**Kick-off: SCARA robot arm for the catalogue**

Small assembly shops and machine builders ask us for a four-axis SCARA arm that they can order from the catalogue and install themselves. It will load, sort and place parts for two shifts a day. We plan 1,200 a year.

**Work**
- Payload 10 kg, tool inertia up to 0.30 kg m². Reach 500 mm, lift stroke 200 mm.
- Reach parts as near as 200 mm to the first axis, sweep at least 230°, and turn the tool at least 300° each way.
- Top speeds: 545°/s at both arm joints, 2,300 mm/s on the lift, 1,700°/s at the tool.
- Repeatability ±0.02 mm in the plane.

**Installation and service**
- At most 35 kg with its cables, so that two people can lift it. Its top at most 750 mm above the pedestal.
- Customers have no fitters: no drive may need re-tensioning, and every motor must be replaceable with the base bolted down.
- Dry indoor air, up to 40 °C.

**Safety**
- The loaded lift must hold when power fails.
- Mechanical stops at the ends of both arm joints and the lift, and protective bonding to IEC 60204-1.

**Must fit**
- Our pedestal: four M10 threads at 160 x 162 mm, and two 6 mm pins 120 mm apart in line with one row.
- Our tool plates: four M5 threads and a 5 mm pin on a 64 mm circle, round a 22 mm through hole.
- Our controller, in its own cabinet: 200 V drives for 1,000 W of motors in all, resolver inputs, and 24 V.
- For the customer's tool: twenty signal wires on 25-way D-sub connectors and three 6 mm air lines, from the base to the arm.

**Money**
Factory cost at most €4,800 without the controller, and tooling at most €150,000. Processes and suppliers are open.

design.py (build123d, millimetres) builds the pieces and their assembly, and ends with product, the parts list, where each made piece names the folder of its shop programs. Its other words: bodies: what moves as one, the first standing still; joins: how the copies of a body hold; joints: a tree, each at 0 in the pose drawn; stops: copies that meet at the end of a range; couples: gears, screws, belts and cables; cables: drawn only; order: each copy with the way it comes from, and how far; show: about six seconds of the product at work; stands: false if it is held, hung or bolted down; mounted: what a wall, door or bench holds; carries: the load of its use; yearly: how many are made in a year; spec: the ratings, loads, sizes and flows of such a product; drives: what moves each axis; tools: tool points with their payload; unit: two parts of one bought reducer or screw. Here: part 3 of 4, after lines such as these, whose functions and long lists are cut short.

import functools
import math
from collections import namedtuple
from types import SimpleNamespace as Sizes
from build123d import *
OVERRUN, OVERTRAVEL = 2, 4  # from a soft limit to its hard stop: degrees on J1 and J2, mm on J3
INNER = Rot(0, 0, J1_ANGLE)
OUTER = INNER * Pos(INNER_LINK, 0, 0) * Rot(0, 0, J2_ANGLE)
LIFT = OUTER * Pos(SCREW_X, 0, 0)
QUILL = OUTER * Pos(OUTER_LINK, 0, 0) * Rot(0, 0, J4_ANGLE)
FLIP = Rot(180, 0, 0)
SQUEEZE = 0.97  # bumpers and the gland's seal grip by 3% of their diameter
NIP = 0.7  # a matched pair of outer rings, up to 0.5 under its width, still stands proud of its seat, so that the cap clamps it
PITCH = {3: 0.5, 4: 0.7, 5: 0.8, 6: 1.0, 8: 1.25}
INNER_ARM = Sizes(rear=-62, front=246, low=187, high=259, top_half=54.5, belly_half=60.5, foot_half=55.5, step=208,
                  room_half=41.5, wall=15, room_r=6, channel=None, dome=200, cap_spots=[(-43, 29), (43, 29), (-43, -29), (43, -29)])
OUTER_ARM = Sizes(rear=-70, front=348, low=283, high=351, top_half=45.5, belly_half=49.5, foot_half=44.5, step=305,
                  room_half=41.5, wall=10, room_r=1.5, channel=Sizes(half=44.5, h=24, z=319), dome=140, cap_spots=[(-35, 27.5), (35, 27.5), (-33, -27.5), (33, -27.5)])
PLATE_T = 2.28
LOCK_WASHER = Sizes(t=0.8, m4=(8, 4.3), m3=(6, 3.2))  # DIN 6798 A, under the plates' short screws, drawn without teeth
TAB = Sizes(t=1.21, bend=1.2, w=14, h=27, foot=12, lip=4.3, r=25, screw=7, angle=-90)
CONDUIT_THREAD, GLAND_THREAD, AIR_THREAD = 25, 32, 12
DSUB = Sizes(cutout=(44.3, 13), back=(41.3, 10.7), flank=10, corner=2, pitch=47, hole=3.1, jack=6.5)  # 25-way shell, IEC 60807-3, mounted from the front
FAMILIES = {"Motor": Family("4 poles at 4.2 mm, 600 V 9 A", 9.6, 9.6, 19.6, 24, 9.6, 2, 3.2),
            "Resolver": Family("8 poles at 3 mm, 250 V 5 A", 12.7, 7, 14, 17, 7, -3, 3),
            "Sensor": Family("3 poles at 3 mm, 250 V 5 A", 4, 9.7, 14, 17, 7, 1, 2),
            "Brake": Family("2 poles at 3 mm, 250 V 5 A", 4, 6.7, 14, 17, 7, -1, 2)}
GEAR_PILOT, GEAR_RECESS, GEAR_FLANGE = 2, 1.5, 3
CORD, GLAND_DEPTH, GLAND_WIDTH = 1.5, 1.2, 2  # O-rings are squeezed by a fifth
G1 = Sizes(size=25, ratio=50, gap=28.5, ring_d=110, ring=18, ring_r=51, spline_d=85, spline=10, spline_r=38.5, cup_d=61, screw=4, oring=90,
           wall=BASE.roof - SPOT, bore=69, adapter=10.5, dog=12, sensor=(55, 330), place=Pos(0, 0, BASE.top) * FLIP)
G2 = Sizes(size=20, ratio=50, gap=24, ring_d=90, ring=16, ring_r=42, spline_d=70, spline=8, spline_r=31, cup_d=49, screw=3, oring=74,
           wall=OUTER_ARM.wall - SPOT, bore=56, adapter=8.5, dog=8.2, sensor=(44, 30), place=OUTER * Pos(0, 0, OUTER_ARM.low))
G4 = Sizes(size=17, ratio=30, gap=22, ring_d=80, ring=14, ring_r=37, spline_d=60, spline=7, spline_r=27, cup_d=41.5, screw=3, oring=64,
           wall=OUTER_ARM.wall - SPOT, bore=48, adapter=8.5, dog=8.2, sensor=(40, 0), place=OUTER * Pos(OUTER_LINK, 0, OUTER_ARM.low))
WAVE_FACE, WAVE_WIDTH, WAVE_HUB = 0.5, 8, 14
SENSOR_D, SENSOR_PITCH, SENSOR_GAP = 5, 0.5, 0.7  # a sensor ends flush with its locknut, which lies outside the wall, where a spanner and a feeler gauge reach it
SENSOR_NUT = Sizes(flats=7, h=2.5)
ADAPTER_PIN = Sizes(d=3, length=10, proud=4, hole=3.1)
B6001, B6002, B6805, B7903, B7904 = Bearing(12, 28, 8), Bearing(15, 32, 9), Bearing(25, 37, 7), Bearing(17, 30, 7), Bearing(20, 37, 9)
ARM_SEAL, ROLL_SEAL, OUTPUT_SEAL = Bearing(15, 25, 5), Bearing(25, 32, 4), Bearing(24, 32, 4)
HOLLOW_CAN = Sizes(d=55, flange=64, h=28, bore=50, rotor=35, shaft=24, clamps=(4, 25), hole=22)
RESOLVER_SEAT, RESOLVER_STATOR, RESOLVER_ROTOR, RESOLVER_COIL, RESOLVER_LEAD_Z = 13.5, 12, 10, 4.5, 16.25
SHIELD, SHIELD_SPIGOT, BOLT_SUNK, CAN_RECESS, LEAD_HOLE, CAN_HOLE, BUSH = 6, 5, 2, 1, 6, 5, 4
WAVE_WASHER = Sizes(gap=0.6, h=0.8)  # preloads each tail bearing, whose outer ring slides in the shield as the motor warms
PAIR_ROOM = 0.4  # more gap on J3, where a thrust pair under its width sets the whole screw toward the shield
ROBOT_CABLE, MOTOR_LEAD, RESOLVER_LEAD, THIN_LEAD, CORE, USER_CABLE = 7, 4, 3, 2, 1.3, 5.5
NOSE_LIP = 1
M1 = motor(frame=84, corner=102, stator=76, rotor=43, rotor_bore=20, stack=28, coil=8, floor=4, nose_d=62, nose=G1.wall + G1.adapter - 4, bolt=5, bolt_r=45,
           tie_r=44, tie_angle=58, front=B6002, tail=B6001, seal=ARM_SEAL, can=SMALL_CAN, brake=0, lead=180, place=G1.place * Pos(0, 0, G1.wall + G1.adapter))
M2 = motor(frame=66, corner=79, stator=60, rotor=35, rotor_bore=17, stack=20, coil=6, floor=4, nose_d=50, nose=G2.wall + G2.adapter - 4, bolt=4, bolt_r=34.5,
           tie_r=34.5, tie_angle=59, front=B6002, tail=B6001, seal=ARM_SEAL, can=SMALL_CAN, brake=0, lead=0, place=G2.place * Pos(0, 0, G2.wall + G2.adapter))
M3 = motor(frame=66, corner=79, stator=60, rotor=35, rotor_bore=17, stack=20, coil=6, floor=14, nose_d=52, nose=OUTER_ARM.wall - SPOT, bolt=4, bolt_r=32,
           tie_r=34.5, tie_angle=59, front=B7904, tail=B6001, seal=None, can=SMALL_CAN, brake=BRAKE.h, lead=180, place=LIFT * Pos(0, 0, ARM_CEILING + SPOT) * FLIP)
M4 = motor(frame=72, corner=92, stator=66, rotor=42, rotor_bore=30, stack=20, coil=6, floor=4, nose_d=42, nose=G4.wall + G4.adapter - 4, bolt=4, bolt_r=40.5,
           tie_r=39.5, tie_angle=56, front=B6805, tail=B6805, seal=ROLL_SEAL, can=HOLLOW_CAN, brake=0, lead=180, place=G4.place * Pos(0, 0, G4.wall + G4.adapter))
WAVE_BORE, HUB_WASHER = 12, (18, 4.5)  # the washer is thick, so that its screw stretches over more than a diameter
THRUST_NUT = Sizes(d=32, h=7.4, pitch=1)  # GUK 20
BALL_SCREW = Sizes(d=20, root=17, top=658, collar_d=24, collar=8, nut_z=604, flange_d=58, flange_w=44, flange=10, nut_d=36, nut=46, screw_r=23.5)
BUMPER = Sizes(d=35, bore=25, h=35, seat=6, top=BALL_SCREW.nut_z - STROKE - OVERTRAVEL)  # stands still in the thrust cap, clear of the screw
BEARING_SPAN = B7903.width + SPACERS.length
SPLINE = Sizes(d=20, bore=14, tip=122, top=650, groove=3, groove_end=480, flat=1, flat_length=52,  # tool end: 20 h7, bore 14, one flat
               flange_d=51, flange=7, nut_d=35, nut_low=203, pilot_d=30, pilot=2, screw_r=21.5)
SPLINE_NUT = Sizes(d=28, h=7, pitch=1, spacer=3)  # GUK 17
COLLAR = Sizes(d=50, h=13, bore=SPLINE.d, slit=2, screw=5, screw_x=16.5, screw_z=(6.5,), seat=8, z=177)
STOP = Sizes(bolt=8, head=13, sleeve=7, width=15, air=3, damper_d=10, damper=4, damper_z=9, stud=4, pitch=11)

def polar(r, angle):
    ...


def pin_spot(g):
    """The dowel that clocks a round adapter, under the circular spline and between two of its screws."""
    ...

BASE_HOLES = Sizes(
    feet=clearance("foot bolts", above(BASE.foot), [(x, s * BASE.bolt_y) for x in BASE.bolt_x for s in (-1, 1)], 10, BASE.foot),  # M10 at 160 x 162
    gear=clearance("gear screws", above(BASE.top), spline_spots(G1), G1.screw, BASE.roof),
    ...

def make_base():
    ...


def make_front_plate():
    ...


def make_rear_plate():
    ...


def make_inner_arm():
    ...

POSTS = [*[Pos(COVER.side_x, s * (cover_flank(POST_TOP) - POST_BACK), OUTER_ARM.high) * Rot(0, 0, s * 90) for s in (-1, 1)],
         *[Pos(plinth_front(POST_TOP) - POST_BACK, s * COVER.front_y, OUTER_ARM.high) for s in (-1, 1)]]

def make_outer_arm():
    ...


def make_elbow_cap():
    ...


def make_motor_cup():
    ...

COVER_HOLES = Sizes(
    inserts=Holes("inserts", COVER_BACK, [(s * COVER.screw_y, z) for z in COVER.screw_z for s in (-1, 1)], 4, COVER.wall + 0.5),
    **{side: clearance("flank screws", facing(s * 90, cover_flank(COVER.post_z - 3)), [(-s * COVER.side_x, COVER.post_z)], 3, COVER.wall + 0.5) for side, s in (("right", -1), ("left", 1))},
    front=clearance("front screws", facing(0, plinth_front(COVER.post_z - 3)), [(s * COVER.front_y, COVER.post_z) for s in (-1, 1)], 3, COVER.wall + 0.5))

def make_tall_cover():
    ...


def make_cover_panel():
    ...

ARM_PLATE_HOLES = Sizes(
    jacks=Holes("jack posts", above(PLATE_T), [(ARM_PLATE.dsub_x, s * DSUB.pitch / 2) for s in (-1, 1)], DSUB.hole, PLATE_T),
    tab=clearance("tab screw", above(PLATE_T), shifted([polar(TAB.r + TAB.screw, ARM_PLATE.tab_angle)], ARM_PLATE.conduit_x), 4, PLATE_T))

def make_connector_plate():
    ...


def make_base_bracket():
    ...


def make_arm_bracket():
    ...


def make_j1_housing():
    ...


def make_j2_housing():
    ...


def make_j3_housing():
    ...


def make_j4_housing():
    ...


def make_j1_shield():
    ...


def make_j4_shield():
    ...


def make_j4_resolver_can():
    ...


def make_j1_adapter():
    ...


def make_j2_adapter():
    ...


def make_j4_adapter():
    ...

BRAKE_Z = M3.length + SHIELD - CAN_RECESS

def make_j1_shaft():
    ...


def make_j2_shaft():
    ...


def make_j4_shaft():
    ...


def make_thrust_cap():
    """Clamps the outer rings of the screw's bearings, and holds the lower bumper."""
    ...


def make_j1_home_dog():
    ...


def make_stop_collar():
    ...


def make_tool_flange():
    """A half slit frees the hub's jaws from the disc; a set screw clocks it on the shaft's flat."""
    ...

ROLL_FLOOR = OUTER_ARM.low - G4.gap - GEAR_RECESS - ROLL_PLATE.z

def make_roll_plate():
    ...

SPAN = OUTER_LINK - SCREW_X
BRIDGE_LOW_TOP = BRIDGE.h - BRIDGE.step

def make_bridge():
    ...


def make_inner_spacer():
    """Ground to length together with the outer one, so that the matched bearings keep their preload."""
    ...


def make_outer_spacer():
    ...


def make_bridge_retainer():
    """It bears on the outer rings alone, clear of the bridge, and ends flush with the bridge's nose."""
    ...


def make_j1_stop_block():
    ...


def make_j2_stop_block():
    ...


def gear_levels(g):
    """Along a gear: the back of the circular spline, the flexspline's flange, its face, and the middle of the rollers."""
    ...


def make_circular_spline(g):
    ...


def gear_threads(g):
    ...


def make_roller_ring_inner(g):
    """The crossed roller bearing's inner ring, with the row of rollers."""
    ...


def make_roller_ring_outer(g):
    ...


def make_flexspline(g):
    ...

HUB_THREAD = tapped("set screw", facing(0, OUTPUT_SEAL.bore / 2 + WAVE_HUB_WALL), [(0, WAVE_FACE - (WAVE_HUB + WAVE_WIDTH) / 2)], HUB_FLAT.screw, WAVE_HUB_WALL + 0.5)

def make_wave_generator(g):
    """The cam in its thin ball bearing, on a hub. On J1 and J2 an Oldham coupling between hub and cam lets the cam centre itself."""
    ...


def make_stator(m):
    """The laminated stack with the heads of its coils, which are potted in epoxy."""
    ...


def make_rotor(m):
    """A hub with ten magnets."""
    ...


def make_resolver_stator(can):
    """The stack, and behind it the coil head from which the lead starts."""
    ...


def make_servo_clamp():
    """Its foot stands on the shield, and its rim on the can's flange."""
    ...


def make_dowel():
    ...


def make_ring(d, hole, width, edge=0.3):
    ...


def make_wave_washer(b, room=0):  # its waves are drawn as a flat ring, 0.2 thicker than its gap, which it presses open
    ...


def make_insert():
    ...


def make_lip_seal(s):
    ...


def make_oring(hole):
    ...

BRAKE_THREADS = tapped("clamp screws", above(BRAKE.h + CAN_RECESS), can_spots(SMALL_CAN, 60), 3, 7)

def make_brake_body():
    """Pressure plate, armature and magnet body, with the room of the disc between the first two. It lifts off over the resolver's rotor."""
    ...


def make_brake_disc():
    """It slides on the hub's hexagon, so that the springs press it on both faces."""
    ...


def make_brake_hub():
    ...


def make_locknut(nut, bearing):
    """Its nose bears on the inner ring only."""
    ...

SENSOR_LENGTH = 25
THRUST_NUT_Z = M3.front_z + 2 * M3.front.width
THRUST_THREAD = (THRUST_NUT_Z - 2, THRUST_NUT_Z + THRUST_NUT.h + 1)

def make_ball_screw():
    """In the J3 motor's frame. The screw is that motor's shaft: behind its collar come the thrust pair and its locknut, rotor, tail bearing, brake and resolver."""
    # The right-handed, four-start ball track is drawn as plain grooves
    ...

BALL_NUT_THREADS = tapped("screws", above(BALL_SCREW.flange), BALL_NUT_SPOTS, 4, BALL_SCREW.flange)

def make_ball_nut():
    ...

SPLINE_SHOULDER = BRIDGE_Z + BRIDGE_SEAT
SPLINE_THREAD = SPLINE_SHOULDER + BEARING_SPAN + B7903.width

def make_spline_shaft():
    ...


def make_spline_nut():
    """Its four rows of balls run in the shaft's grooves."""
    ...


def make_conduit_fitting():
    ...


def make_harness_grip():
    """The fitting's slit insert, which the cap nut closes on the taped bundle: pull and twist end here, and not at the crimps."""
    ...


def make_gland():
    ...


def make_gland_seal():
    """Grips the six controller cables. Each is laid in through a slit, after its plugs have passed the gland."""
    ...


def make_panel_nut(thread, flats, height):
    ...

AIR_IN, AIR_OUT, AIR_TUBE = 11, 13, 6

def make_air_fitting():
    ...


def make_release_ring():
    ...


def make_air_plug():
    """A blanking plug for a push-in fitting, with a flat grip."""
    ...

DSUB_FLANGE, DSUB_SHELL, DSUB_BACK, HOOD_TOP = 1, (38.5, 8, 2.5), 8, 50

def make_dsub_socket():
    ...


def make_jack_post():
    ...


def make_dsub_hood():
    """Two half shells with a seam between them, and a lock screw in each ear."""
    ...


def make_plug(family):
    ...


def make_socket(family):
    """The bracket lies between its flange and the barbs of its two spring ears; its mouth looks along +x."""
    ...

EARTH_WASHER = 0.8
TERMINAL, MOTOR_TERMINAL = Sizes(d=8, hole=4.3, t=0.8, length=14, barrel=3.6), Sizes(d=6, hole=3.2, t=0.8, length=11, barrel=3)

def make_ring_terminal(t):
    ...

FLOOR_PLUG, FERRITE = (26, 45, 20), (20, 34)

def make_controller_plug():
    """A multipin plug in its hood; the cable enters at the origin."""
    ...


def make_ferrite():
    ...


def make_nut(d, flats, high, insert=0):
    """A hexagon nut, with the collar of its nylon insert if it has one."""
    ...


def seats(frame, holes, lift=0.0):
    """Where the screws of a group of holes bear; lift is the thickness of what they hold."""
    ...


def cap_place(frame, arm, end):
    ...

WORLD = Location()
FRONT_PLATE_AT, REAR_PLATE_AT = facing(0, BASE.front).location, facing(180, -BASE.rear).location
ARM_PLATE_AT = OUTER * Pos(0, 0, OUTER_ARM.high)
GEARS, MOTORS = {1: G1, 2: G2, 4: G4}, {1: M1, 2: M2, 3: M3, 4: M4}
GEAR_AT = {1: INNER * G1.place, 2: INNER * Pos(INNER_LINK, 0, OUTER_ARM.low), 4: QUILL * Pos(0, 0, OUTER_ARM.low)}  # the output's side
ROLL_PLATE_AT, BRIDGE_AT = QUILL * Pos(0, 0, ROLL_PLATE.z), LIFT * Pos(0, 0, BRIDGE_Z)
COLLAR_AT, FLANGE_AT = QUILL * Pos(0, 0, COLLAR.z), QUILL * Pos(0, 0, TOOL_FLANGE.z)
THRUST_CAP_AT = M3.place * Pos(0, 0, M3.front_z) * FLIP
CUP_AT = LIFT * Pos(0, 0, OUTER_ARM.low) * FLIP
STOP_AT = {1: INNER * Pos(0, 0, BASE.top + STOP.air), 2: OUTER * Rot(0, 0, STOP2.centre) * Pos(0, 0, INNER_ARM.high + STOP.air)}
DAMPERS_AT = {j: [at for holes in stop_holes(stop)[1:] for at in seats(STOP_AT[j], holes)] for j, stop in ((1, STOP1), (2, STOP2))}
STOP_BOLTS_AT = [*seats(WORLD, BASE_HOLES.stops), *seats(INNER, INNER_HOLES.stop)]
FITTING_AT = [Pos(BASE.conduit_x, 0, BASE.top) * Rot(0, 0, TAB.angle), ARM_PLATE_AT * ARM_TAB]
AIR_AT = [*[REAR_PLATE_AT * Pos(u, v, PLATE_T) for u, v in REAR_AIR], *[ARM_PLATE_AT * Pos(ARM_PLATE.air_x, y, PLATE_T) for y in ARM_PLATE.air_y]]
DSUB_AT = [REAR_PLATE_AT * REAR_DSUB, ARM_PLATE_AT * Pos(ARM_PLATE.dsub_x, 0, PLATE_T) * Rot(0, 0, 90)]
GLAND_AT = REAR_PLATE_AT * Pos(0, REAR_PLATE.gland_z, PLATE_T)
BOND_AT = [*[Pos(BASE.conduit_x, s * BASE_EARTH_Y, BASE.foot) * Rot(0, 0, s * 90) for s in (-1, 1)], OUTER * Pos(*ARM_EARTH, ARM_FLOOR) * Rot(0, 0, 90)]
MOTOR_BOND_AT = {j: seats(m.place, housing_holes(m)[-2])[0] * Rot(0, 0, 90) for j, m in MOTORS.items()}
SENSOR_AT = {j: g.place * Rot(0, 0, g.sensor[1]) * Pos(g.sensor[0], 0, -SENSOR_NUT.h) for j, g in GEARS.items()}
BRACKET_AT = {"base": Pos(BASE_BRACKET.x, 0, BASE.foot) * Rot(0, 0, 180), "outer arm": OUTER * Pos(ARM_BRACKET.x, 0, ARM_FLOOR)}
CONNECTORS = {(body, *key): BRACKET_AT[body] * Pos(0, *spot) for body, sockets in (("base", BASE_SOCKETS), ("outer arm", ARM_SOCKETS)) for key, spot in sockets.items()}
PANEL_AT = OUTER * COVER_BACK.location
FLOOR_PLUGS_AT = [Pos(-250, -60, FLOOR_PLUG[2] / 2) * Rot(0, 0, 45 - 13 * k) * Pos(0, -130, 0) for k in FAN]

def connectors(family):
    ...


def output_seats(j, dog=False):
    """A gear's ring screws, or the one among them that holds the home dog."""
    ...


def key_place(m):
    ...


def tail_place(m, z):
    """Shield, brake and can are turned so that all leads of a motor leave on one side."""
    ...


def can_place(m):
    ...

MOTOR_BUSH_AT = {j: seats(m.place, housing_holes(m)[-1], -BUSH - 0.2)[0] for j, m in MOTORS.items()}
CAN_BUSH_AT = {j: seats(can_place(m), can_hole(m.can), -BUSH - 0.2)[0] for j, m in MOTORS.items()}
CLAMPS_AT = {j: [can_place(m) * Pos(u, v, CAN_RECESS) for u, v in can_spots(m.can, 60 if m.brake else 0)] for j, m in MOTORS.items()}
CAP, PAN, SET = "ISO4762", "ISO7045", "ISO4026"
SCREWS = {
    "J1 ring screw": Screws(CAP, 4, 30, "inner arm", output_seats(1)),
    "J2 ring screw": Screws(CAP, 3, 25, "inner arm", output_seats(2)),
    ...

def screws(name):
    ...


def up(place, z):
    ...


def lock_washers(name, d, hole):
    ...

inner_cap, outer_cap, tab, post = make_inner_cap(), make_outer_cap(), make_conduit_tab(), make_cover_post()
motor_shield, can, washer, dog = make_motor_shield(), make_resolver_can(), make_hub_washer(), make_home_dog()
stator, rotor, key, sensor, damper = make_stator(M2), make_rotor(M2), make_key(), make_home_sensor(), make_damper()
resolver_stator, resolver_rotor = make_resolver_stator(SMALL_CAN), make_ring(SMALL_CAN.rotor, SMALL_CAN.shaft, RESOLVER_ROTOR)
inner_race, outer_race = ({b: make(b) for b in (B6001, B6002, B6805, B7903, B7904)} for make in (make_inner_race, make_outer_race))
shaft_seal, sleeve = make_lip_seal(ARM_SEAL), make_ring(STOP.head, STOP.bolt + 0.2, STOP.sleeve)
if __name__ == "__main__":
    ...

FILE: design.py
    fitting, air_fitting, air_nut, release = make_conduit_fitting(), make_air_fitting(), make_panel_nut(AIR_THREAD, 14, 4), make_release_ring()
    socket, jack_post, hood, grip, air_plug = make_dsub_socket(), make_jack_post(), make_dsub_hood(), make_harness_grip(), make_air_plug()
    sockets, plugs = ({family: make(family) for family in FAMILIES} for make in (make_socket, make_plug))
    insert, floor_plug, ferrite, clamp, dowel = make_insert(), make_controller_plug(), make_ferrite(), make_servo_clamp(), make_dowel()
    bush, can_bush = make_ring(LEAD_HOLE + 0.5, MOTOR_LEAD, BUSH), make_ring(CAN_HOLE + 0.5, RESOLVER_LEAD, BUSH)
    wave_washer, sensor_nut, jack_nut = make_wave_washer(B6001), make_panel_nut(SENSOR_D, SENSOR_NUT.flats, SENSOR_NUT.h), make_nut(3, 5.5, 2.4)
    earth_washer, motor_washer = (make_ring(t.d, t.hole, EARTH_WASHER, 0) for t in (TERMINAL, MOTOR_TERMINAL))
    terminal, motor_terminal = make_ring_terminal(TERMINAL), make_ring_terminal(MOTOR_TERMINAL)
    assembly = Compound(children=[
        # the shell
        WORLD * make_base(),  # Base-1
        FRONT_PLATE_AT * make_front_plate(),  # Front plate-1
        REAR_PLATE_AT * make_rear_plate(),  # Rear plate-1
        INNER * make_inner_arm(),  # Inner arm-1
        *[cap_place(INNER, INNER_ARM, end) * inner_cap for end in (1, -1)],  # Inner cap
        OUTER * make_outer_arm(),  # Outer arm-1
        *[cap_place(OUTER, OUTER_ARM, end) * outer_cap for end in (1, -1)],  # Outer cap
        up(OUTER, OUTER_ARM.high) * make_elbow_cap(),  # Elbow cap-1
        CUP_AT * make_motor_cup(),  # Motor cup-1
        OUTER * make_tall_cover(),  # Tall cover-1
        PANEL_AT * make_cover_panel(),  # Cover panel-1
        *[at * insert for at in seats(OUTER, COVER_HOLES.inserts)],  # Cover insert
        *[OUTER * at * post for at in POSTS],  # Cover post
        # strain wave gears
        G1.place * make_circular_spline(G1),  # J1 circular spline-1
        G1.place * make_roller_ring_inner(G1),  # J1 roller bearing inner-1
        GEAR_AT[1] * make_roller_ring_outer(G1),  # J1 roller bearing outer-1
        GEAR_AT[1] * make_flexspline(G1),  # J1 flexspline-1
        G1.place * make_wave_generator(G1),  # J1 wave generator-1
        G1.place * make_j1_adapter(),  # J1 adapter-1
        up(G1.place, GEAR_PILOT + GLAND_DEPTH / 2) * make_oring(G1.bore - 2 * GLAND_WIDTH),  # J1 adapter O-ring-1
        up(G1.place, gear_levels(G1)[2] + GLAND_DEPTH / 2) * make_oring(G1.oring),  # J1 output O-ring-1
        up(M1.place, -GLAND_DEPTH / 2) * make_oring(M1.nose_d),  # J1 motor O-ring-1
        G2.place * make_circular_spline(G2),  # J2 circular spline-1
        G2.place * make_roller_ring_inner(G2),  # J2 roller bearing inner-1
        GEAR_AT[2] * make_roller_ring_outer(G2),  # J2 roller bearing outer-1
        GEAR_AT[2] * make_flexspline(G2),  # J2 flexspline-1
        G2.place * make_wave_generator(G2),  # J2 wave generator-1
        G2.place * make_j2_adapter(),  # J2 adapter-1
        up(G2.place, GEAR_PILOT + GLAND_DEPTH / 2) * make_oring(G2.bore - 2 * GLAND_WIDTH),  # J2 adapter O-ring-1
        up(G2.place, gear_levels(G2)[2] + GLAND_DEPTH / 2) * make_oring(G2.oring),  # J2 output O-ring-1
        up(M2.place, -GLAND_DEPTH / 2) * make_oring(M2.nose_d),  # J2 motor O-ring-1
        G4.place * make_circular_spline(G4),  # J4 circular spline-1
        G4.place * make_roller_ring_inner(G4),  # J4 roller bearing inner-1
        GEAR_AT[4] * make_roller_ring_outer(G4),  # J4 roller bearing outer-1
        GEAR_AT[4] * make_flexspline(G4),  # J4 flexspline-1
        G4.place * make_wave_generator(G4),  # J4 wave generator-1
        G4.place * make_j4_adapter(),  # J4 adapter-1
        up(G4.place, GEAR_PILOT + GLAND_DEPTH / 2) * make_oring(G4.bore - 2 * GLAND_WIDTH),  # J4 adapter O-ring-1
        up(G4.place, gear_levels(G4)[2] + GLAND_DEPTH / 2) * make_oring(G4.oring),  # J4 output O-ring-1
        up(M4.place, -GLAND_DEPTH / 2) * make_oring(M4.nose_d),  # J4 motor O-ring-1
        *[g.place * Pos(*pin_spot(g)[0], g.wall - ADAPTER_PIN.proud) * dowel for g in (G1, G2)],  # Adapter dowel
        # motors
        M1.place * make_j1_housing(),  # J1 housing-1
        M2.place * make_j2_housing(),  # J2 housing-1
        M3.place * make_j3_housing(),  # J3 housing-1
        M4.place * make_j4_housing(),  # J4 housing-1
        M1.place * make_j1_shaft(),  # J1 shaft-1
        M2.place * make_j2_shaft(),  # J2 shaft-1
        M4.place * make_j4_shaft(),  # J4 shaft-1
        tail_place(M1, M1.length) * make_j1_shield(),  # J1 shield-1
        *[tail_place(m, m.length) * motor_shield for m in (M2, M3)],  # Motor shield
        tail_place(M4, M4.length) * make_j4_shield(),  # J4 shield-1
        M1.place * make_stator(M1),  # J1 stator-1
        M1.place * make_rotor(M1),  # J1 rotor-1
        *[up(m.place, m.floor - M2.floor) * stator for m in (M2, M3)],  # Stator
        *[up(m.place, m.floor - M2.floor) * rotor for m in (M2, M3)],  # Rotor
        M4.place * make_stator(M4),  # J4 stator-1
        M4.place * make_rotor(M4),  # J4 rotor-1
        *[up(m.place, NOSE_LIP - m.nose) * shaft_seal for m in (M1, M2)],  # Shaft seal
        up(M4.place, NOSE_LIP - M4.nose) * make_lip_seal(ROLL_SEAL),  # J4 shaft seal-1
        *[up(m.place, m.front_z) * inner_race[B6002] for m in (M1, M2)],  # Front bearing inner
        *[up(m.place, m.front_z) * outer_race[B6002] for m in (M1, M2)],  # Front bearing outer
        *[up(m.place, m.tail_z) * inner_race[B6001] for m in (M1, M2, M3)],  # Tail bearing inner
        *[up(m.place, m.tail_z) * outer_race[B6001] for m in (M1, M2, M3)],  # Tail bearing outer
        *[up(M3.place, M3.front_z + k * B7904.width) * inner_race[B7904] for k in (1, 0)],  # Thrust bearing inner
        *[up(M3.place, M3.front_z + k * B7904.width) * outer_race[B7904] for k in (1, 0)],  # Thrust bearing outer
        *[up(M4.place, z) * inner_race[B6805] for z in (M4.front_z, M4.tail_z)],  # J4 bearing inner
        *[up(M4.place, z) * outer_race[B6805] for z in (M4.front_z, M4.tail_z)],  # J4 bearing outer
        *[up(m.place, m.tail_z + m.tail.width + WAVE_WASHER.gap - WAVE_WASHER.h) * wave_washer for m in (M1, M2)],  # Wave washer
        up(M3.place, M3.tail_z + M3.tail.width + WAVE_WASHER.gap - WAVE_WASHER.h) * make_wave_washer(B6001, PAIR_ROOM),  # J3 wave washer-1
        up(M4.place, M4.tail_z + M4.tail.width + WAVE_WASHER.gap - WAVE_WASHER.h) * make_wave_washer(B6805),  # J4 wave washer-1
        *[can_place(m) * can for m in (M1, M2, M3)],  # Resolver can
        *[can_place(m) * resolver_stator for m in (M1, M2, M3)],  # Resolver stator
        *[up(m.place, m.resolver_z) * resolver_rotor for m in (M1, M2, M3)],  # Resolver rotor
        can_place(M4) * make_j4_resolver_can(),  # J4 resolver can-1
        can_place(M4) * make_resolver_stator(HOLLOW_CAN),  # J4 resolver stator-1
        up(M4.place, M4.resolver_z) * make_ring(HOLLOW_CAN.rotor, HOLLOW_CAN.shaft, RESOLVER_ROTOR),  # J4 resolver rotor-1
        *[at * clamp for places in CLAMPS_AT.values() for at in places],  # Servo clamp
        *[key_place(m) * key for m in (M1, M2, M3)],  # Key
        *[up(m.place, m.wave_z - WAVE_HUB - HUB_WASHER[1]) * washer for m in (M1, M2)],  # Hub washer
        tail_place(M3, BRAKE_Z) * make_brake_body(),  # Brake body-1
        up(M3.place, BRAKE_Z) * make_brake_disc(),  # Brake disc-1
        up(M3.place, BRAKE_Z) * make_brake_hub(),  # Brake hub-1
        THRUST_CAP_AT * make_thrust_cap(),  # Thrust cap-1
        up(M3.place, THRUST_NUT_Z) * make_locknut(THRUST_NUT, B7904),  # Thrust locknut-1
        # head
        M3.place * make_ball_screw(),  # Ball screw-1
        up(LIFT, BALL_SCREW.nut_z) * make_ball_nut(),  # Ball nut-1
        up(LIFT, BUMPER.top - BUMPER.h) * make_ring(BUMPER.d, BUMPER.bore, BUMPER.h, 1),  # Lower bumper-1
        BRIDGE_AT * make_bridge(),  # Bridge-1
        BRIDGE_AT * Pos(SPAN, 0, BRIDGE_LOW_TOP + NIP) * make_bridge_retainer(),  # Bridge retainer-1
        *[up(QUILL, SPLINE_SHOULDER + k * BEARING_SPAN) * inner_race[B7903] for k in (0, 1)],  # Bridge bearing inner
        *[up(QUILL, SPLINE_SHOULDER + k * BEARING_SPAN) * outer_race[B7903] for k in (0, 1)],  # Bridge bearing outer
        up(QUILL, SPLINE_SHOULDER + B7903.width) * make_inner_spacer(),  # Inner spacer-1
        up(QUILL, SPLINE_SHOULDER + B7903.width) * make_outer_spacer(),  # Outer spacer-1
        up(QUILL, SPLINE_THREAD) * make_ring(21, B7903.bore + 0.1, SPLINE_NUT.spacer),  # Locknut spacer-1
        up(QUILL, SPLINE_THREAD + SPLINE_NUT.spacer) * make_locknut(SPLINE_NUT, B7903),  # Spline locknut-1
        QUILL * make_spline_shaft(),  # Spline shaft-1
        QUILL * make_spline_nut(),  # Spline nut-1
        ROLL_PLATE_AT * make_roll_plate(),  # Roll plate-1
        up(ROLL_PLATE_AT, ROLL_FLOOR) * FLIP * make_lip_seal(OUTPUT_SEAL),  # Output seal-1
        up(COLLAR_AT, COLLAR.h) * make_ring(30, SQUEEZE * SPLINE.d, SPLINE.nut_low - OVERTRAVEL - COLLAR.z - COLLAR.h, 1),  # Upper bumper-1
        COLLAR_AT * make_stop_collar(),  # Stop collar-1
        FLANGE_AT * make_tool_flange(),  # Tool flange-1
        # stops and home sensors
        STOP_AT[1] * make_j1_stop_block(),  # J1 stop block-1
        STOP_AT[2] * make_j2_stop_block(),  # J2 stop block-1
        *[at * damper for at in DAMPERS_AT[1] + DAMPERS_AT[2]],  # Damper
        *[at * sleeve for at in STOP_BOLTS_AT],  # Stop sleeve
        *[at * sensor for at in SENSOR_AT.values()],  # Home sensor
        *[up(at, SENSOR_NUT.h) * sensor_nut for at in SENSOR_AT.values()],  # Sensor nut
        output_seats(1, True)[0] * make_j1_home_dog(),  # J1 home dog-1
        *[output_seats(j, True)[0] * dog for j in (2, 4)],  # Home dog
        # harness
        ARM_PLATE_AT * make_connector_plate(),  # Connector plate-1
        *[at * fitting for at in FITTING_AT],  # Conduit fitting
        *[at * grip for at in FITTING_AT],  # Harness grip
        up(FITTING_AT[1], -PLATE_T) * make_panel_nut(CONDUIT_THREAD, 30, 5),  # Conduit locknut-1
        *[at * Pos(TAB.r, 0, 0) * tab for at in FITTING_AT],  # Conduit tab
        seats(ARM_PLATE_AT, ARM_PLATE_HOLES.tab, -PLATE_T)[0] * FLIP * make_nut(4, 7, 3.2, 1.8),  # Tab nut-1
        GLAND_AT * make_gland(),  # Cable gland-1
        GLAND_AT * make_gland_seal(),  # Gland seal-1
        up(GLAND_AT, -PLATE_T) * make_panel_nut(GLAND_THREAD, 38, 6),  # Gland locknut-1
        *[at * air_fitting for at in AIR_AT],  # Air fitting
        *[up(at, -PLATE_T) * air_nut for at in AIR_AT],  # Air fitting nut
        *[at * release for at in AIR_AT[0::3]],  # Black release ring
        *[at * release for at in AIR_AT[1::3]],  # Red release ring
        *[at * release for at in AIR_AT[2::3]],  # Blue release ring
        *[at * air_plug for at in AIR_AT[:3]],  # Air plug
        *[at * socket for at in DSUB_AT],  # User socket

        *[at * Pos(s * DSUB.pitch / 2, 0, DSUB_FLANGE) * jack_post for at in DSUB_AT for s in (-1, 1)],  # Jack post
        *[at * Pos(s * DSUB.pitch / 2, 0, -PLATE_T) * Rot(180, 0, 30) * jack_nut for at in DSUB_AT for s in (-1, 1)],  # Jack nut
        *[at * hood for at in DSUB_AT],  # User plug
        BRACKET_AT["base"] * make_base_bracket(),  # Base bracket-1
        BRACKET_AT["outer arm"] * make_arm_bracket(),  # Arm bracket-1
        *[CONNECTORS[key] * sockets["Motor"] for key in connectors("Motor")],  # Motor socket
        *[CONNECTORS[key] * plugs["Motor"] for key in connectors("Motor")],  # Motor plug
        *[CONNECTORS[key] * sockets["Resolver"] for key in connectors("Resolver")],  # Resolver socket
        *[CONNECTORS[key] * plugs["Resolver"] for key in connectors("Resolver")],  # Resolver plug
        *[CONNECTORS[key] * sockets["Sensor"] for key in connectors("Sensor")],  # Sensor socket
        *[CONNECTORS[key] * plugs["Sensor"] for key in connectors("Sensor")],  # Sensor plug
        *[CONNECTORS[key] * sockets["Brake"] for key in connectors("Brake")],  # Brake socket
        *[CONNECTORS[key] * plugs["Brake"] for key in connectors("Brake")],  # Brake plug
        *[at * earth_washer for at in (*seats(WORLD, BASE_HOLES.earth), *BOND_AT)],  # Earth washer
        *[up(at, EARTH_WASHER) * terminal for at in BOND_AT],  # Earth terminal
        *[at * motor_washer for at in MOTOR_BOND_AT.values()],  # Motor earth washer
        *[up(at, EARTH_WASHER) * motor_terminal for at in MOTOR_BOND_AT.values()],  # Motor earth terminal
        *[at * bush for at in MOTOR_BUSH_AT.values()],  # Lead bush
        *[at * can_bush for at in CAN_BUSH_AT.values()],  # Resolver bush
        *[at * floor_plug for at in FLOOR_PLUGS_AT],  # Controller plug
        *[at * Pos(0, FERRITE[1] + 6, 0) * ferrite for at in FLOOR_PLUGS_AT[3:6:2]],  # Ferrite
        # screws
        *lock_washers("Front plate screw", *LOCK_WASHER.m4),  # Front lock washer
        *lock_washers("Rear plate screw", *LOCK_WASHER.m4),  # Rear lock washer
        *lock_washers("Connector plate screw", *LOCK_WASHER.m3),  # Arm lock washer
        *screws("J1 ring screw"),  # J1 ring screw
        *screws("J2 ring screw"),  # J2 ring screw
        *screws("J4 ring screw"),  # J4 ring screw
        *screws("J1 dog screw"),  # J1 dog screw
        *screws("J2 dog screw"),  # J2 dog screw
        *screws("J4 dog screw"),  # J4 dog screw
        *screws("J1 gear screw"),  # J1 gear screw
        *screws("J2 gear screw"),  # J2 gear screw
        *screws("J4 gear screw"),  # J4 gear screw
        *screws("J1 motor bolt"),  # J1 motor bolt
        *screws("J2 motor bolt"),  # J2 motor bolt
        *screws("J3 motor bolt"),  # J3 motor bolt
        *screws("J4 motor bolt"),  # J4 motor bolt
        *screws("J1 shield screw"),  # J1 shield screw
        *screws("J2 shield screw"),  # J2 shield screw
        *screws("J3 shield screw"),  # J3 shield screw
        *screws("J4 shield screw"),  # J4 shield screw
        *screws("J1 can screw"),  # J1 can screw
        *screws("J2 can screw"),  # J2 can screw
        *screws("J3 can screw"),  # J3 can screw
        *screws("J4 can screw"),  # J4 can screw
        *screws("J1 hub screw"),  # J1 hub screw
        *screws("J2 hub screw"),  # J2 hub screw
        *screws("J4 hub screw"),  # J4 hub screw
        *screws("Thrust cap screw"),  # Thrust cap screw
        *screws("Brake screw"),  # Brake screw
        *screws("J1 earth screw"),  # J1 earth screw
        *screws("J2 earth screw"),  # J2 earth screw
        *screws("J3 earth screw"),  # J3 earth screw
        *screws("J4 earth screw"),  # J4 earth screw
        *screws("Ball nut screw"),  # Ball nut screw
        *screws("Retainer screw"),  # Retainer screw
        *screws("Spline nut screw"),  # Spline nut screw
        *screws("Collar screw"),  # Collar screw
        *screws("Flange screw"),  # Flange screw
        *screws("Flange set screw"),  # Flange set screw
        *screws("J1 block screw"),  # J1 block screw
        *screws("J2 block screw"),  # J2 block screw
        *screws("J1 stop bolt"),  # J1 stop bolt
        *screws("J2 stop bolt"),  # J2 stop bolt
        *screws("Base blanking screw"),  # Base blanking screw
        *screws("Arm blanking screw"),  # Arm blanking screw
        *screws("Base bracket screw"),  # Base bracket screw
        *screws("Arm bracket screw"),  # Arm bracket screw
        *screws("Front plate screw"),  # Front plate screw
        *screws("Rear plate screw"),  # Rear plate screw
        *screws("Earth screw"),  # Earth screw
        *screws("Base bonding screw"),  # Base bonding screw
        *screws("Arm bonding screw"),  # Arm bonding screw
        *screws("Base tab screw"),  # Base tab screw
        *screws("Arm tab screw"),  # Arm tab screw
        *screws("Inner cap screw"),  # Inner cap screw
        *screws("Outer cap screw"),  # Outer cap screw
        *screws("Elbow cap screw"),  # Elbow cap screw
        *screws("Cup screw"),  # Cup screw
        *screws("Connector plate screw"),  # Connector plate screw
        *screws("Post screw"),  # Post screw
        *screws("Panel screw"),  # Panel screw
        *screws("Cover screw"),  # Cover screw
    ])


# ================================================================ the product
def copies(name, *numbers):
    """Copies by number; without numbers, the first one, or all of a kind of screw."""
    return [f"{name}-{k}" for k in numbers or range(1, len(SCREWS[name].places) + 1 if name in SCREWS else 2)]


def firsts(*names):
    return [f"{name}-1" for name in names]


def point(place, *at):
    return [round(v, 3) for v in (place * Pos(*(at or (0, 0, 0)))).position]


def heading(place, *along):
    return [round(b - a, 4) for a, b in zip(place.position, (place * Pos(*(along or (0, 0, 1)))).position)]


def made(folder, material, finish):
    return {"folder": folder, "material": material, "finish": finish}


def bought(name, material, finish, grams=None, **more):
    return {"bought": name, "material": material, "finish": finish, **({"grams": grams} if grams else {}), **more}


def thread(male, d, pitch, low, high):
    return {"male": male, "d": d, "pitch": pitch, "from": [0, 0, low], "to": [0, 0, high]}


def threads(holes):
    return [{"male": False, "d": holes.d, "pitch": holes.pitch, "from": point(at), "to": point(at, 0, 0, -holes.depth)} for at in seats(WORLD, holes)]


EXTRUDED, ALUMINIUM, SHEET, SHAFT, STEEL = "aluminium 6063-T6", "aluminium 6061-T6", "steel DC01", "steel C45", "free-cutting steel 11SMnPb30"
STRONG_SHEET = "structural steel S355"
SILVER, BLACK, PLATED = "#cdced0 paint", "blackened steel", "zinc steel"


def gear_pieces(j, grams):
    g = GEARS[j]
    name = f"strain wave reducer, hat type with crossed roller bearing, size {g.size}, {g.ratio}:1, {'hollow' if g is G4 else 'Oldham hub'}"
    shares = {"circular spline": 0.15, "roller bearing inner": 0.25, "roller bearing outer": 0.35, "flexspline": 0.1, "wave generator": 0.15}
    pieces = {f"J{j} {part}": bought(name, "steel", "steel" if part == "wave generator" else BLACK, round(grams * share)) for part, share in shares.items()}
    pieces[f"J{j} roller bearing inner"]["threads"] = threads(gear_threads(g))
    if g is G4:
        pieces["J4 wave generator"]["threads"] = threads(HUB_THREAD)
    return {**pieces, f"J{j} motor O-ring": {"bought": f"ORING {MOTORS[j].nose_d}x{CORD}"}, f"J{j} adapter": made(f"j{j}_adapter", ALUMINIUM, "aluminium"),
            f"J{j} adapter O-ring": {"bought": f"ORING {g.bore - 2 * GLAND_WIDTH}x{CORD}"}, f"J{j} output O-ring": {"bought": f"ORING {g.oring}x{CORD}"}}


PIECES = {
    "Base": made("base", EXTRUDED, "aluminium"),
    "Front plate": made("front_plate", SHEET, PLATED),
    "Rear plate": made("rear_plate", SHEET, PLATED),
    "Inner arm": made("inner_arm", EXTRUDED, "aluminium"),
    "Outer arm": made("outer_arm", EXTRUDED, "aluminium"),
    "Inner cap": made("inner_cap", "ABS", SILVER),
    "Outer cap": made("outer_cap", "ABS", SILVER),
    "Elbow cap": made("elbow_cap", "ABS", "#23262e plastic"),
    "Motor cup": made("motor_cup", "ABS", SILVER),
    "Tall cover": made("tall_cover", "ABS", SILVER),
    "Cover panel": made("cover_panel", "aluminium 5052-H32", "aluminium"),
    "Cover post": made("cover_post", ALUMINIUM, "aluminium"),
    "Cover insert": {"bought": "INSERT M3x3"},
    **gear_pieces(1, 1310), **gear_pieces(2, 810), **gear_pieces(4, 570),
    **{f"J{j} housing": made(f"j{j}_housing", ALUMINIUM, "aluminium") for j in MOTORS},
    **{f"J{j} shaft": made(f"j{j}_shaft", SHAFT, "steel") for j in GEARS},
    "J1 shield": made("j1_shield", ALUMINIUM, "aluminium"),
    "Motor shield": made("motor_shield", ALUMINIUM, "aluminium"),
    "J4 shield": made("j4_shield", ALUMINIUM, "aluminium"),
    "Resolver can": made("resolver_can", ALUMINIUM, "aluminium"),
    "J4 resolver can": made("j4_resolver_can", ALUMINIUM, "aluminium"),
    "Servo clamp": bought("servo mount clamp 9 mm, for M3", "steel", PLATED),
    "Adapter dowel": {"bought": f"ISO2338 {ADAPTER_PIN.d}x{ADAPTER_PIN.length}"},
    "Hub washer": made("hub_washer", STEEL, BLACK),
    "Thrust cap": made("thrust_cap", STEEL, BLACK),
    **{part: bought(f"frameless AC servo motor {size}, potted, 200 V {winding}", "steel", finish, grams)
       for size, winding, parts in (("76 x 28", "400 W, 0.45 N m/A", (("J1 stator", "copper", 830), ("J1 rotor", "steel", 230))), ("60 x 20", "200 W, 0.3 N m/A", (("Stator", "copper", 370), ("Rotor", "steel", 105))),
                                    ("66 x 20, hollow", "200 W, 0.3 N m/A", (("J4 stator", "copper", 400), ("J4 rotor", "steel", 100)))) for part, finish, grams in parts},
    "Resolver stator": bought("brushless resolver, size 15, 7 V 10 kHz", "steel", "copper", 50),
    "Resolver rotor": bought("brushless resolver, size 15, 7 V 10 kHz", "steel", "steel", 22),
    "J4 resolver stator": bought("brushless resolver, hollow, 50 x 24, 7 V 10 kHz", "steel", "copper", 80),
    "J4 resolver rotor": bought("brushless resolver, hollow, 50 x 24, 7 V 10 kHz", "steel", "steel", 38),
    "Brake body": bought("spring-applied brake 24 V 7 W, 1.3 N m", "steel", BLACK, 370, threads=threads(BRAKE_THREADS)),
    "Brake disc": bought("spring-applied brake 24 V 7 W, 1.3 N m", "steel", "steel", 22),
    "Brake hub": bought("hexagon drive hub 22 x 14, bore 11 with keyway", "steel", "steel"),
    **{f"{name} {part}": {"bought": f"BEARING {size}"} for name, size in (("Front bearing", 6002), ("Tail bearing", 6001), ("J4 bearing", 6805)) for part in ("inner", "outer")},
    # both are greased, matched pairs, back to back, which their locknuts preload; the bridge's pair stands 37 apart on its spacers
    **{f"Thrust bearing {part}": bought("angular contact ball bearing 7904, 20 x 37 x 9", "steel", "steel", grams) for part, grams in (("inner", 12), ("outer", 25))},
    **{f"Bridge bearing {part}": bought("angular contact ball bearing 7903, 17 x 30 x 7", "steel", "steel", grams) for part, grams in (("inner", 6), ("outer", 11))},
    **{name: bought(f"wave washer for bearing {size}, 1.5 high when free", "spring steel", "steel", flexible=True) for name, size in (("Wave washer", 6001), ("J3 wave washer", 6001), ("J4 wave washer", 6805))},
    **{name: bought(f"lip seal {s.bore} x {s.d} x {s.width}", rubber, "black rubber")
       for name, s, rubber in (("Shaft seal", ARM_SEAL, "rubber NBR"), ("J4 shaft seal", ROLL_SEAL, "rubber FKM"), ("Output seal", OUTPUT_SEAL, "rubber FKM"))},
    "Key": bought("parallel key DIN 6885 A 4 x 4 x 10", "steel", "steel"),
    "Thrust locknut": bought("self-locking bearing locknut GUK M20 x 1", "steel", BLACK, threads=[thread(False, B7904.bore, THRUST_NUT.pitch, 0, THRUST_NUT.h)]),
    "Locknut spacer": bought("steel spacer ring 17 x 21 x 3", "steel", "steel"),
    "Spline locknut": bought("self-locking bearing locknut GUK M17 x 1", "steel", BLACK, threads=[thread(False, B7903.bore, SPLINE_NUT.pitch, 0, SPLINE_NUT.h)]),
    "Ball screw": bought("ball screw 20 x 20, ground, with machined end and flanged nut", "steel", "steel", 870, threads=[thread(True, B7904.bore, THRUST_NUT.pitch, *THRUST_THREAD)]),
    "Ball nut": bought("ball screw 20 x 20, ground, with machined end and flanged nut", "steel", "steel", 320, threads=threads(BALL_NUT_THREADS)),
    "Spline shaft": bought("ball spline 20, hollow, with flanged nut", "steel", "chrome", 630, threads=[thread(True, B7903.bore, SPLINE_NUT.pitch, SPLINE_THREAD - 0.5, SPLINE.top)]),
    "Spline nut": bought("ball spline 20, hollow, with flanged nut", "steel", BLACK, 300),
    "Lower bumper": bought("urethane bumper sleeve 25 x 35 x 35", "TPU", "#e4df9a plastic"),
    "Upper bumper": bought("urethane bumper ring 20 x 30 x 9", "TPU", "black rubber"),
    "Bridge": made("bridge", ALUMINIUM, "aluminium"),
    "Inner spacer": made("inner_spacer", STEEL, "steel"),
    "Outer spacer": made("outer_spacer", STEEL, "steel"),
    "Bridge retainer": made("bridge_retainer", STRONG_SHEET, PLATED),
    "Roll plate": made("roll_plate", STEEL, BLACK),
    "Stop collar": made("stop_collar", STEEL, PLATED),
    "Tool flange": made("tool_flange", STEEL, BLACK),
    "J1 stop block": made("j1_stop_block", STEEL, PLATED),
    "J2 stop block": made("j2_stop_block", STEEL, PLATED),
    "Damper": bought("urethane damper 10 x 4 with M4 stud", "TPU", "black rubber", threads=[thread(True, 4, PITCH[4], 0, -STOP.stud)]),
    "Stop sleeve": bought("steel spacer 8.2 x 13 x 7", "steel", BLACK),
    "Home sensor": bought("inductive proximity sensor M5, 24 V, 1.5 mm range", "stainless steel 304", "stainless steel", 3, threads=[thread(True, SENSOR_D, SENSOR_PITCH, 0, SENSOR_LENGTH - 4)]),
    "Sensor nut": bought("locknut M5 x 0.5, 7 across flats", "brass", "nickel", threads=[thread(False, SENSOR_D, SENSOR_PITCH, 0, -SENSOR_NUT.h)]),
    "J1 home dog": made("j1_home_dog", STEEL, BLACK),
    "Home dog": made("home_dog", STEEL, BLACK),
    "Connector plate": made("connector_plate", SHEET, PLATED),
    "Conduit tab": made("conduit_tab", SHEET, PLATED),
    "Conduit fitting": bought("conduit fitting M25 x 1.5 with strain relief, for 24 x 21 conduit", "PA6", "black plastic", threads=[thread(True, CONDUIT_THREAD, 1.5, 0, -10)]),
    "Harness grip": bought("conduit fitting M25 x 1.5 with strain relief, for 24 x 21 conduit", "rubber NBR", "black rubber"),
    "Conduit locknut": bought("locknut M25 x 1.5", "PA6", "black plastic", threads=[thread(False, CONDUIT_THREAD, 1.5, 0, -5)]),
    "Cable gland": bought("cable gland M32 x 1.5", "PA6", "black plastic", threads=[thread(True, GLAND_THREAD, 1.5, 0, -11)]),
    "Gland seal": bought("slit multiple seal for cable gland M32, 6 x 7 mm", "rubber NBR", "black rubber"),
    "Gland locknut": bought("locknut M32 x 1.5", "PA6", "black plastic", threads=[thread(False, GLAND_THREAD, 1.5, 0, -6)]),
    "Air fitting": bought("bulkhead push-in fitting 6 mm, M12 x 1", "brass", "nickel", threads=[thread(True, AIR_THREAD, 1, 0, -AIR_IN)]),
    "Air fitting nut": bought("panel nut M12 x 1", "brass", "nickel", threads=[thread(False, AIR_THREAD, 1, 0, -4)]),
    **{f"{colour} release ring": bought("bulkhead push-in fitting 6 mm, M12 x 1", "acetal (POM)", f"{colour.lower()} plastic") for colour in ("Black", "Red", "Blue")},
    "Air plug": bought("blanking plug for 6 mm push-in fittings", "PP", "#efede4 plastic"),
    "User socket": bought("D-sub socket, 25-way", "steel", "nickel", 12),
    "Jack post": bought("D-sub jack post M3", "brass", "nickel", threads=[thread(True, 3, PITCH[3], 0, -DSUB.jack)]),
    "Jack nut": {"bought": "ISO4032 M3", "finish": PLATED},
    "Tab nut": {"bought": "ISO10511 M4", "finish": PLATED},
    "User plug": bought("D-sub plug, 25-way, in its hood", "ABS", "#e3e3dd plastic", 35),
    "Base bracket": made("base_bracket", SHEET, PLATED),
    "Arm bracket": made("arm_bracket", SHEET, PLATED),
    **{f"{family} {half}": bought(f"keyed, latching crimp {kind}, {f.name}", "PA6 V0", "#e8e2cf plastic" if family == "Motor" else "black plastic")
       for family, f in FAMILIES.items() for half, kind in (("socket", "socket for a panel"), ("plug", "plug"))},
    "Controller plug": bought("multipin plug in its hood, 250 V 15 A", "PA6", "#2b2e38 plastic", 28),
    "Ferrite": bought("clamp-on ferrite for 7 mm cable", "PA6", "#d5d6d4 plastic", 36),
    "Lead bush": bought("rubber grommet sleeve 4 x 6.5", "rubber NBR", "black rubber"),
    "Resolver bush": bought("rubber grommet sleeve 3 x 5.5", "rubber NBR", "black rubber"),
    "Motor earth washer": bought("serrated lock washer DIN 6798 A 3.2", "steel", PLATED),
    "Motor earth terminal": bought("crimp ring terminal M3, 0.5 mm2", "copper", "nickel"),
    "Earth washer": bought("serrated lock washer DIN 6798 A 4.3", "steel", PLATED),  # its teeth, which bite through the anodising, aren't drawn
    "Earth terminal": bought("crimp ring terminal M4, 0.5 to 1.5 mm2", "copper", "nickel"),
    **{f"{plate} lock washer": bought(f"serrated lock washer DIN 6798 A {hole}", "steel", PLATED)
       for plate, (_, hole) in (("Front", LOCK_WASHER.m4), ("Rear", LOCK_WASHER.m4), ("Arm", LOCK_WASHER.m3))},
    **{name: {"bought": f"{s.standard} M{s.d}x{s.length}", "finish": BLACK if s.standard == SET else PLATED} for name, s in SCREWS.items()},
}

# The copies that make up each motor.
MOTOR_PARTS = {
    1: Sizes(washer="Wave washer-1", shield="J1 shield-1", stator="J1 stator-1", rotor="J1 rotor-1", seal="Shaft seal-1", front=["Front bearing {}-1"], tail="Tail bearing {}-1", can="Resolver can-1", resolver="Resolver {}-1"),
    2: Sizes(washer="Wave washer-2", shield="Motor shield-1", stator="Stator-1", rotor="Rotor-1", seal="Shaft seal-2", front=["Front bearing {}-2"], tail="Tail bearing {}-2", can="Resolver can-2", resolver="Resolver {}-2"),
    3: Sizes(washer="J3 wave washer-1", shield="Motor shield-2", stator="Stator-2", rotor="Rotor-2", seal=None, front=["Thrust bearing {}-1", "Thrust bearing {}-2"], tail="Tail bearing {}-3", can="Resolver can-3", resolver="Resolver {}-3"),
    4: Sizes(washer="J4 wave washer-1", shield="J4 shield-1", stator="J4 stator-1", rotor="J4 rotor-1", seal="J4 shaft seal-1", front=["J4 bearing {}-1"], tail="J4 bearing {}-2", can="J4 resolver can-1", resolver="J4 resolver {}-1"),
}


def motor_shaft(j):
    return "Ball screw-1" if j == 3 else f"J{j} shaft-1"


def clamps(j):
    before = sum(len(CLAMPS_AT[k]) for k in range(1, j))
    return copies("Servo clamp", *range(before + 1, before + len(CLAMPS_AT[j]) + 1))


def motor_fixed(j):
    p = MOTOR_PARTS[j]
    return [f"J{j} housing-1", p.shield, p.washer, p.stator, p.can, p.resolver.format("stator"), *clamps(j), *[b.format("outer") for b in (*p.front, p.tail)], *([p.seal] if p.seal else []),
            *[f"{name}-{j}" for name in ("Lead bush", "Resolver bush", "Motor earth washer", "Motor earth terminal")]]


def motor_turning(j):
    p = MOTOR_PARTS[j]
    return [motor_shaft(j), p.rotor, p.resolver.format("rotor"), *[b.format("inner") for b in (*p.front, p.tail)]]


def gear_fixed(j):
    return firsts(f"J{j} circular spline", f"J{j} roller bearing inner", f"J{j} adapter", f"J{j} adapter O-ring", f"J{j} motor O-ring")


def gear_output(j):
    return firsts(f"J{j} roller bearing outer", f"J{j} flexspline", f"J{j} output O-ring")


def connector(key, half):
    return f"{key[2]} {half}-{connectors(key[2]).index(key) + 1}"


def halves(body, half):
    return [connector(key, half) for key in CONNECTORS if key[0] == body]


BRACKETS = {"base": "Base bracket-1", "outer arm": "Arm bracket-1"}
INSERTS = copies("Cover insert", *range(1, len(COVER_HOLES.inserts.spots) + 1))
RELEASE_RINGS = [f"{colour} release ring-{k}" for k in (1, 2) for colour in ("Black", "Red", "Blue")]
BODIES = {
    "base": ["Base-1"],
    "inner arm": ["Inner arm-1", *copies("Inner cap", 1, 2), *gear_output(1), *gear_output(2), "J1 stop block-1", *copies("Damper", 1, 2), "Stop sleeve-3", "J1 home dog-1", "Home dog-1"],
    "outer arm": [*firsts("Outer arm", "Elbow cap", "Motor cup", "Tall cover", "Cover panel", "J2 stop block", "Brake body", "Thrust cap", "Lower bumper", "Connector plate", "Conduit locknut", "Tab nut", "Arm bracket"),
                  *copies("Outer cap", 1, 2), *INSERTS, *copies("Cover post", 1, 2, 3, 4), *gear_fixed(2), *gear_fixed(4), *motor_fixed(2), *motor_fixed(3), *motor_fixed(4),
                  *copies("Damper", 3, 4), *copies("Home sensor", 2, 3), *copies("Sensor nut", 2, 3), "Conduit fitting-2", "Conduit tab-2", *copies("Air fitting", 4, 5, 6), *copies("Air fitting nut", 4, 5, 6), *RELEASE_RINGS[3:],
                  "User socket-2", "User plug-2", "Harness grip-2", "Adapter dowel-2", "Earth washer-4", "Earth terminal-3", *copies("Jack post", 3, 4), *copies("Jack nut", 3, 4), *halves("outer arm", "socket"), *halves("outer arm", "plug")],
    "bridge": [*firsts("Bridge", "Bridge retainer", "Outer spacer", "Ball nut"), *copies("Bridge bearing outer", 1, 2)],
    "quill": [*firsts("Spline shaft", "Inner spacer", "Locknut spacer", "Spline locknut", "Upper bumper", "Stop collar", "Tool flange"), *copies("Bridge bearing inner", 1, 2)],
    "roll output": [*firsts("Roll plate", "Spline nut", "Output seal"), *gear_output(4), "Home dog-2"],
    "J1 rotor": [*motor_turning(1), "J1 wave generator-1", "Key-1", "Hub washer-1"],
    "J2 rotor": [*motor_turning(2), "J2 wave generator-1", "Key-2", "Hub washer-2"],
    "J3 rotor": [*motor_turning(3), "Key-3", *firsts("Brake disc", "Brake hub", "Thrust locknut")],
    "J4 rotor": [*motor_turning(4), "J4 wave generator-1"],
}
for kind, group in SCREWS.items():
    BODIES[group.body] += copies(kind)
BODIES["outer arm"] += copies("Arm lock washer", 1, 2, 3, 4)


def motor_joins(j):
    """The stator is shrunk in. Rotors are bonded at any angle, and the resolver's can is then turned to suit."""
    p, shaft_copy, housing_copy = MOTOR_PARTS[j], motor_shaft(j), f"J{j} housing-1"
    return [[p.stator, housing_copy, "press"], [p.rotor, shaft_copy, "glue"], [p.resolver.format("stator"), p.can, "glue"], [p.resolver.format("rotor"), shaft_copy, "glue"],
            *[[b.format("inner"), shaft_copy, "press"] for b in (*p.front, p.tail)],
            *([[p.seal, housing_copy, "press"], [p.front[0].format("outer"), housing_copy, "glue"]] if p.seal else []),
            [f"Lead bush-{j}", housing_copy, "press"], [f"Resolver bush-{j}", p.can, "press"], *[[c, p.can, "clamp"] for c in clamps(j)]]


JOINS = [*[join for j in MOTORS for join in motor_joins(j)],
         ["Gland seal-1", "Cable gland-1", "press"], ["Output seal-1", "Roll plate-1", "press"], ["Lower bumper-1", "Thrust cap-1", "press"],
         ["J4 wave generator-1", "J4 shaft-1", "press"], ["Brake hub-1", "Ball screw-1", "press"],  # beside the set screw and the key
         *[[f"Adapter dowel-{j}", f"J{j} adapter-1", "press"] for j in (1, 2)],
         ["Stop collar-1", "Spline shaft-1", "clamp"], ["Tool flange-1", "Spline shaft-1", "clamp"], ["Upper bumper-1", "Spline shaft-1", "press"],
         *[[c, "Spline shaft-1", "press"] for c in copies("Bridge bearing inner", 1, 2)],
         *[[c, "Tall cover-1", "press"] for c in INSERTS],  # knurled, and melted in
         *[[f"User plug-{k}", f"User socket-{k}", "press"] for k in (1, 2)],  # pushed on, and held by two screws of their own in the jack posts
         *[[f"Air plug-{k}", f"Air fitting-{k}", "press"] for k in (1, 2, 3)],
         *[[connector(key, "socket"), BRACKETS[key[0]], "snap"] for key in CONNECTORS],
         *[[connector(key, "plug"), connector(key, "socket"), "press"] for key in CONNECTORS]]  # pushed in, and held by a latch

# ---------------------------------------------------------------- order of assembly
UP, DOWN = [0, 0, 1], [0, 0, -1]


def put(what, side=None, travel=40):
    return {"put": [what] if isinstance(what, str) else what, **({"from": side, "travel": travel} if side else {})}


def lead_in(what, frame, *moves):
    """What comes round a corner; the moves are those of taking it out, in this frame."""
    return {**put(what), "path": [heading(frame, *move) for move in moves]}


def aside(name, steps):
    return {"group": name, "steps": steps}


def group(name, steps, side, travel):
    return [aside(name, steps), put("@" + name, side, travel)]


def screw_in(name, travel=None):
    """One step for each side that this kind of screw comes from."""
    s, sides = SCREWS[name], {}
    for copy, place in zip(copies(name), s.places):
        sides.setdefault(tuple(heading(place)), []).append(copy)
    return [put(names, list(side), travel or s.length + 15) for side, names in sides.items()]


def lock_in(name, washer):
    """Each screw takes its lock washer first, and the two go in as one."""
    side = heading(SCREWS[name].places[0])
    return [step for k, copy in enumerate(copies(name), 1) for step in group(f"{name.lower()} {k}", [put(copy), put(f"{washer}-{k}", [-v for v in side], 15)], side, 25)]


def bracket_steps(body, way_out, screw):
    """The sockets, on their wires, snap into the bracket before it goes in."""
    steps = [put(BRACKETS[body]), put(halves(body, "socket"), heading(BRACKET_AT[body], -1, 0, 0), 20)]
    return [*group(f"{body} sockets", steps, way_out, 90), *screw_in(screw)]


def sensor_steps(k, frame, *moves):
    return [lead_in(f"Home sensor-{k}", frame, *moves), put(f"Sensor nut-{k}", heading(list(SENSOR_AT.values())[k - 1], 0, 0, -1), 15)]


def bond_steps(numbers, screw, frame, *moves):
    return [lead_in([f"Earth washer-{k + 1}" for k in numbers], frame, *moves), lead_in(copies("Earth terminal", *numbers), frame, *moves), *screw_in(screw, 160)]


def rings(bearing):
    return [bearing.format("inner"), bearing.format("outer")]


def stator_steps(j):
    """The housing with its stator; the lead's earth core has a screw of its own."""
    p, tail, side = MOTOR_PARTS[j], heading(MOTORS[j].place), heading(MOTOR_BUSH_AT[j])
    return [put(f"J{j} housing-1"), put(p.stator, tail, 70), *([put(p.seal, tail, 90)] if p.seal else []),
            *[put(f"{name}-{j}", side, 10) for name in ("Lead bush", "Motor earth washer", "Motor earth terminal")], *screw_in(f"J{j} earth screw")]


def shield_steps(j):
    return [*[put(name, heading(MOTORS[j].place), 70) for name in (MOTOR_PARTS[j].washer, MOTOR_PARTS[j].shield)], *screw_in(f"J{j} shield screw")]


def resolver_steps(j):
    """Direct current in the winding holds the rotor at its electrical zero; the can is turned until the resolver reads zero too, and is clamped."""
    m, p = MOTORS[j], MOTOR_PARTS[j]
    can = [put(p.can), put(p.resolver.format("stator"), heading(m.place, 0, 0, -1)), put(f"Resolver bush-{j}", heading(CAN_BUSH_AT[j]), 10)]
    return [put(p.resolver.format("rotor"), heading(m.place)), *group(f"J{j} resolver", can, heading(m.place), 40), put(clamps(j), heading(m.place)), *screw_in(f"J{j} can screw")]


def motor_steps(j):
    m, p = MOTORS[j], MOTOR_PARTS[j]
    tail, nose = heading(m.place), heading(m.place, 0, 0, -1)
    rotor = [put(motor_shaft(j)), put(p.rotor, tail, 90), put(rings(p.tail), tail, 70), put(rings(p.front[0]), nose, 60)]
    hub = [put("J4 wave generator-1", nose, 50)] if j == 4 else [put(f"Key-{j}", heading(m.place, 1, 0, 0), 60), put(f"J{j} wave generator-1", nose, 50), put(f"Hub washer-{j}", nose)]
    return [*stator_steps(j), *group(f"J{j} rotor set", rotor, tail, 120), *shield_steps(j), put(f"J{j} motor O-ring-1", nose, 60), *hub, *screw_in(f"J{j} hub screw"), *resolver_steps(j)]


def lift_steps():
    """The J3 housing is bolted into the arm, the screw goes in from above with its bearings, and the motor is built on the screw's end from below."""
    p = MOTOR_PARTS[3]
    screw = [put(firsts("Ball screw", "Ball nut")), *group("thrust cap", [put("Thrust cap-1"), put("Lower bumper-1", UP)], DOWN, 180),
             *[put(rings(b), DOWN, 130) for b in p.front[::-1]], put("Thrust locknut-1", DOWN, 110)]
    return [*group("J3 stator", stator_steps(3), DOWN, 110), *screw_in("J3 motor bolt"), *group("lift screw", screw, UP, 130),
            *[lead_in(c, at, (0, 0, 45), (*polar(60, 90 * k), 0)) for k, (c, at) in enumerate(zip(copies("Thrust cap screw"), SCREWS["Thrust cap screw"].places))],
            put(p.rotor, DOWN, 110), put(rings(p.tail), DOWN, 70), *shield_steps(3), put("Key-3", heading(M3.place, 1, 0, 0), 12), put("Brake hub-1", DOWN, 50),
            put(firsts("Brake body", "Brake disc"), DOWN, 60), *screw_in("Brake screw"), *resolver_steps(3)]


def gear_steps(j, dog):
    """A gear goes onto what it turns."""
    side = heading(GEARS[j].place)
    return [put(f"J{j} output O-ring-1", side), put(firsts(f"J{j} flexspline", f"J{j} roller bearing outer", f"J{j} roller bearing inner", f"J{j} circular spline"), side),
            put(dog, side), *screw_in(f"J{j} dog screw"), *screw_in(f"J{j} ring screw")]


def drive_steps(j, travel):
    """The adapter's screws hold the gear to its wall, and the motor enters with the wave generator."""
    side = heading(GEARS[j].place)
    adapter = [put(f"J{j} adapter-1"), put(f"J{j} adapter O-ring-1", [-v for v in side], 10), *([put(f"Adapter dowel-{j}", [-v for v in side], 20)] if j < 4 else [])]
    return [*group(f"J{j} adapter set", adapter, side, travel), *screw_in(f"J{j} gear screw", travel), *group(f"J{j} motor", motor_steps(j), side, travel + 20), *screw_in(f"J{j} motor bolt", travel)]


def stop_steps(j, dampers):
    steps = [put(f"J{j} stop block-1"), *[put(f"Damper-{k}", heading(at), 15) for k, at in zip(dampers, DAMPERS_AT[j])]]
    return [*group(f"J{j} stop", steps, DOWN, 40), *screw_in(f"J{j} block screw")]


def panel_steps(k, outward):
    """What the rear plate (1) and the connector plate (2) both carry."""
    air, inward = range(3 * k - 2, 3 * k + 1), [-v for v in outward]
    return [*[put([f"Air fitting-{n}", RELEASE_RINGS[n - 1]], outward) for n in air], put(copies("Air fitting nut", *air), inward),
            put(f"User socket-{k}", outward), put(copies("Jack post", 2 * k - 1, 2 * k), outward), put(copies("Jack nut", 2 * k - 1, 2 * k), inward)]


FORWARD, BACKWARD = heading(OUTER, 1, 0, 0), heading(OUTER, -1, 0, 0)
ORDER = [
    put("Base-1"),
    *sensor_steps(1, WORLD, (0, 0, -22), (40, 0, 0)), *screw_in("Base blanking screw"), put(copies("Stop sleeve", 1, 2), UP), *screw_in("J1 stop bolt"),
    *group("inner arm", [put("Inner arm-1"), *gear_steps(1, "J1 home dog-1"), *gear_steps(2, "Home dog-1"), *stop_steps(1, (1, 2)),
                         put("Stop sleeve-3", UP), *screw_in("J2 stop bolt"), *screw_in("Arm blanking screw")], UP, 60),
    # Base and inner arm now lie upside down in a nest, so that adapter, screws and motor drop straight through the hatch.
    *drive_steps(1, 180),
    *bracket_steps("base", [-1, 0, 0], "Base bracket screw"), *bond_steps((1, 2), "Base bonding screw", WORLD, (0, 0, 2), (-40, 0, 0)),
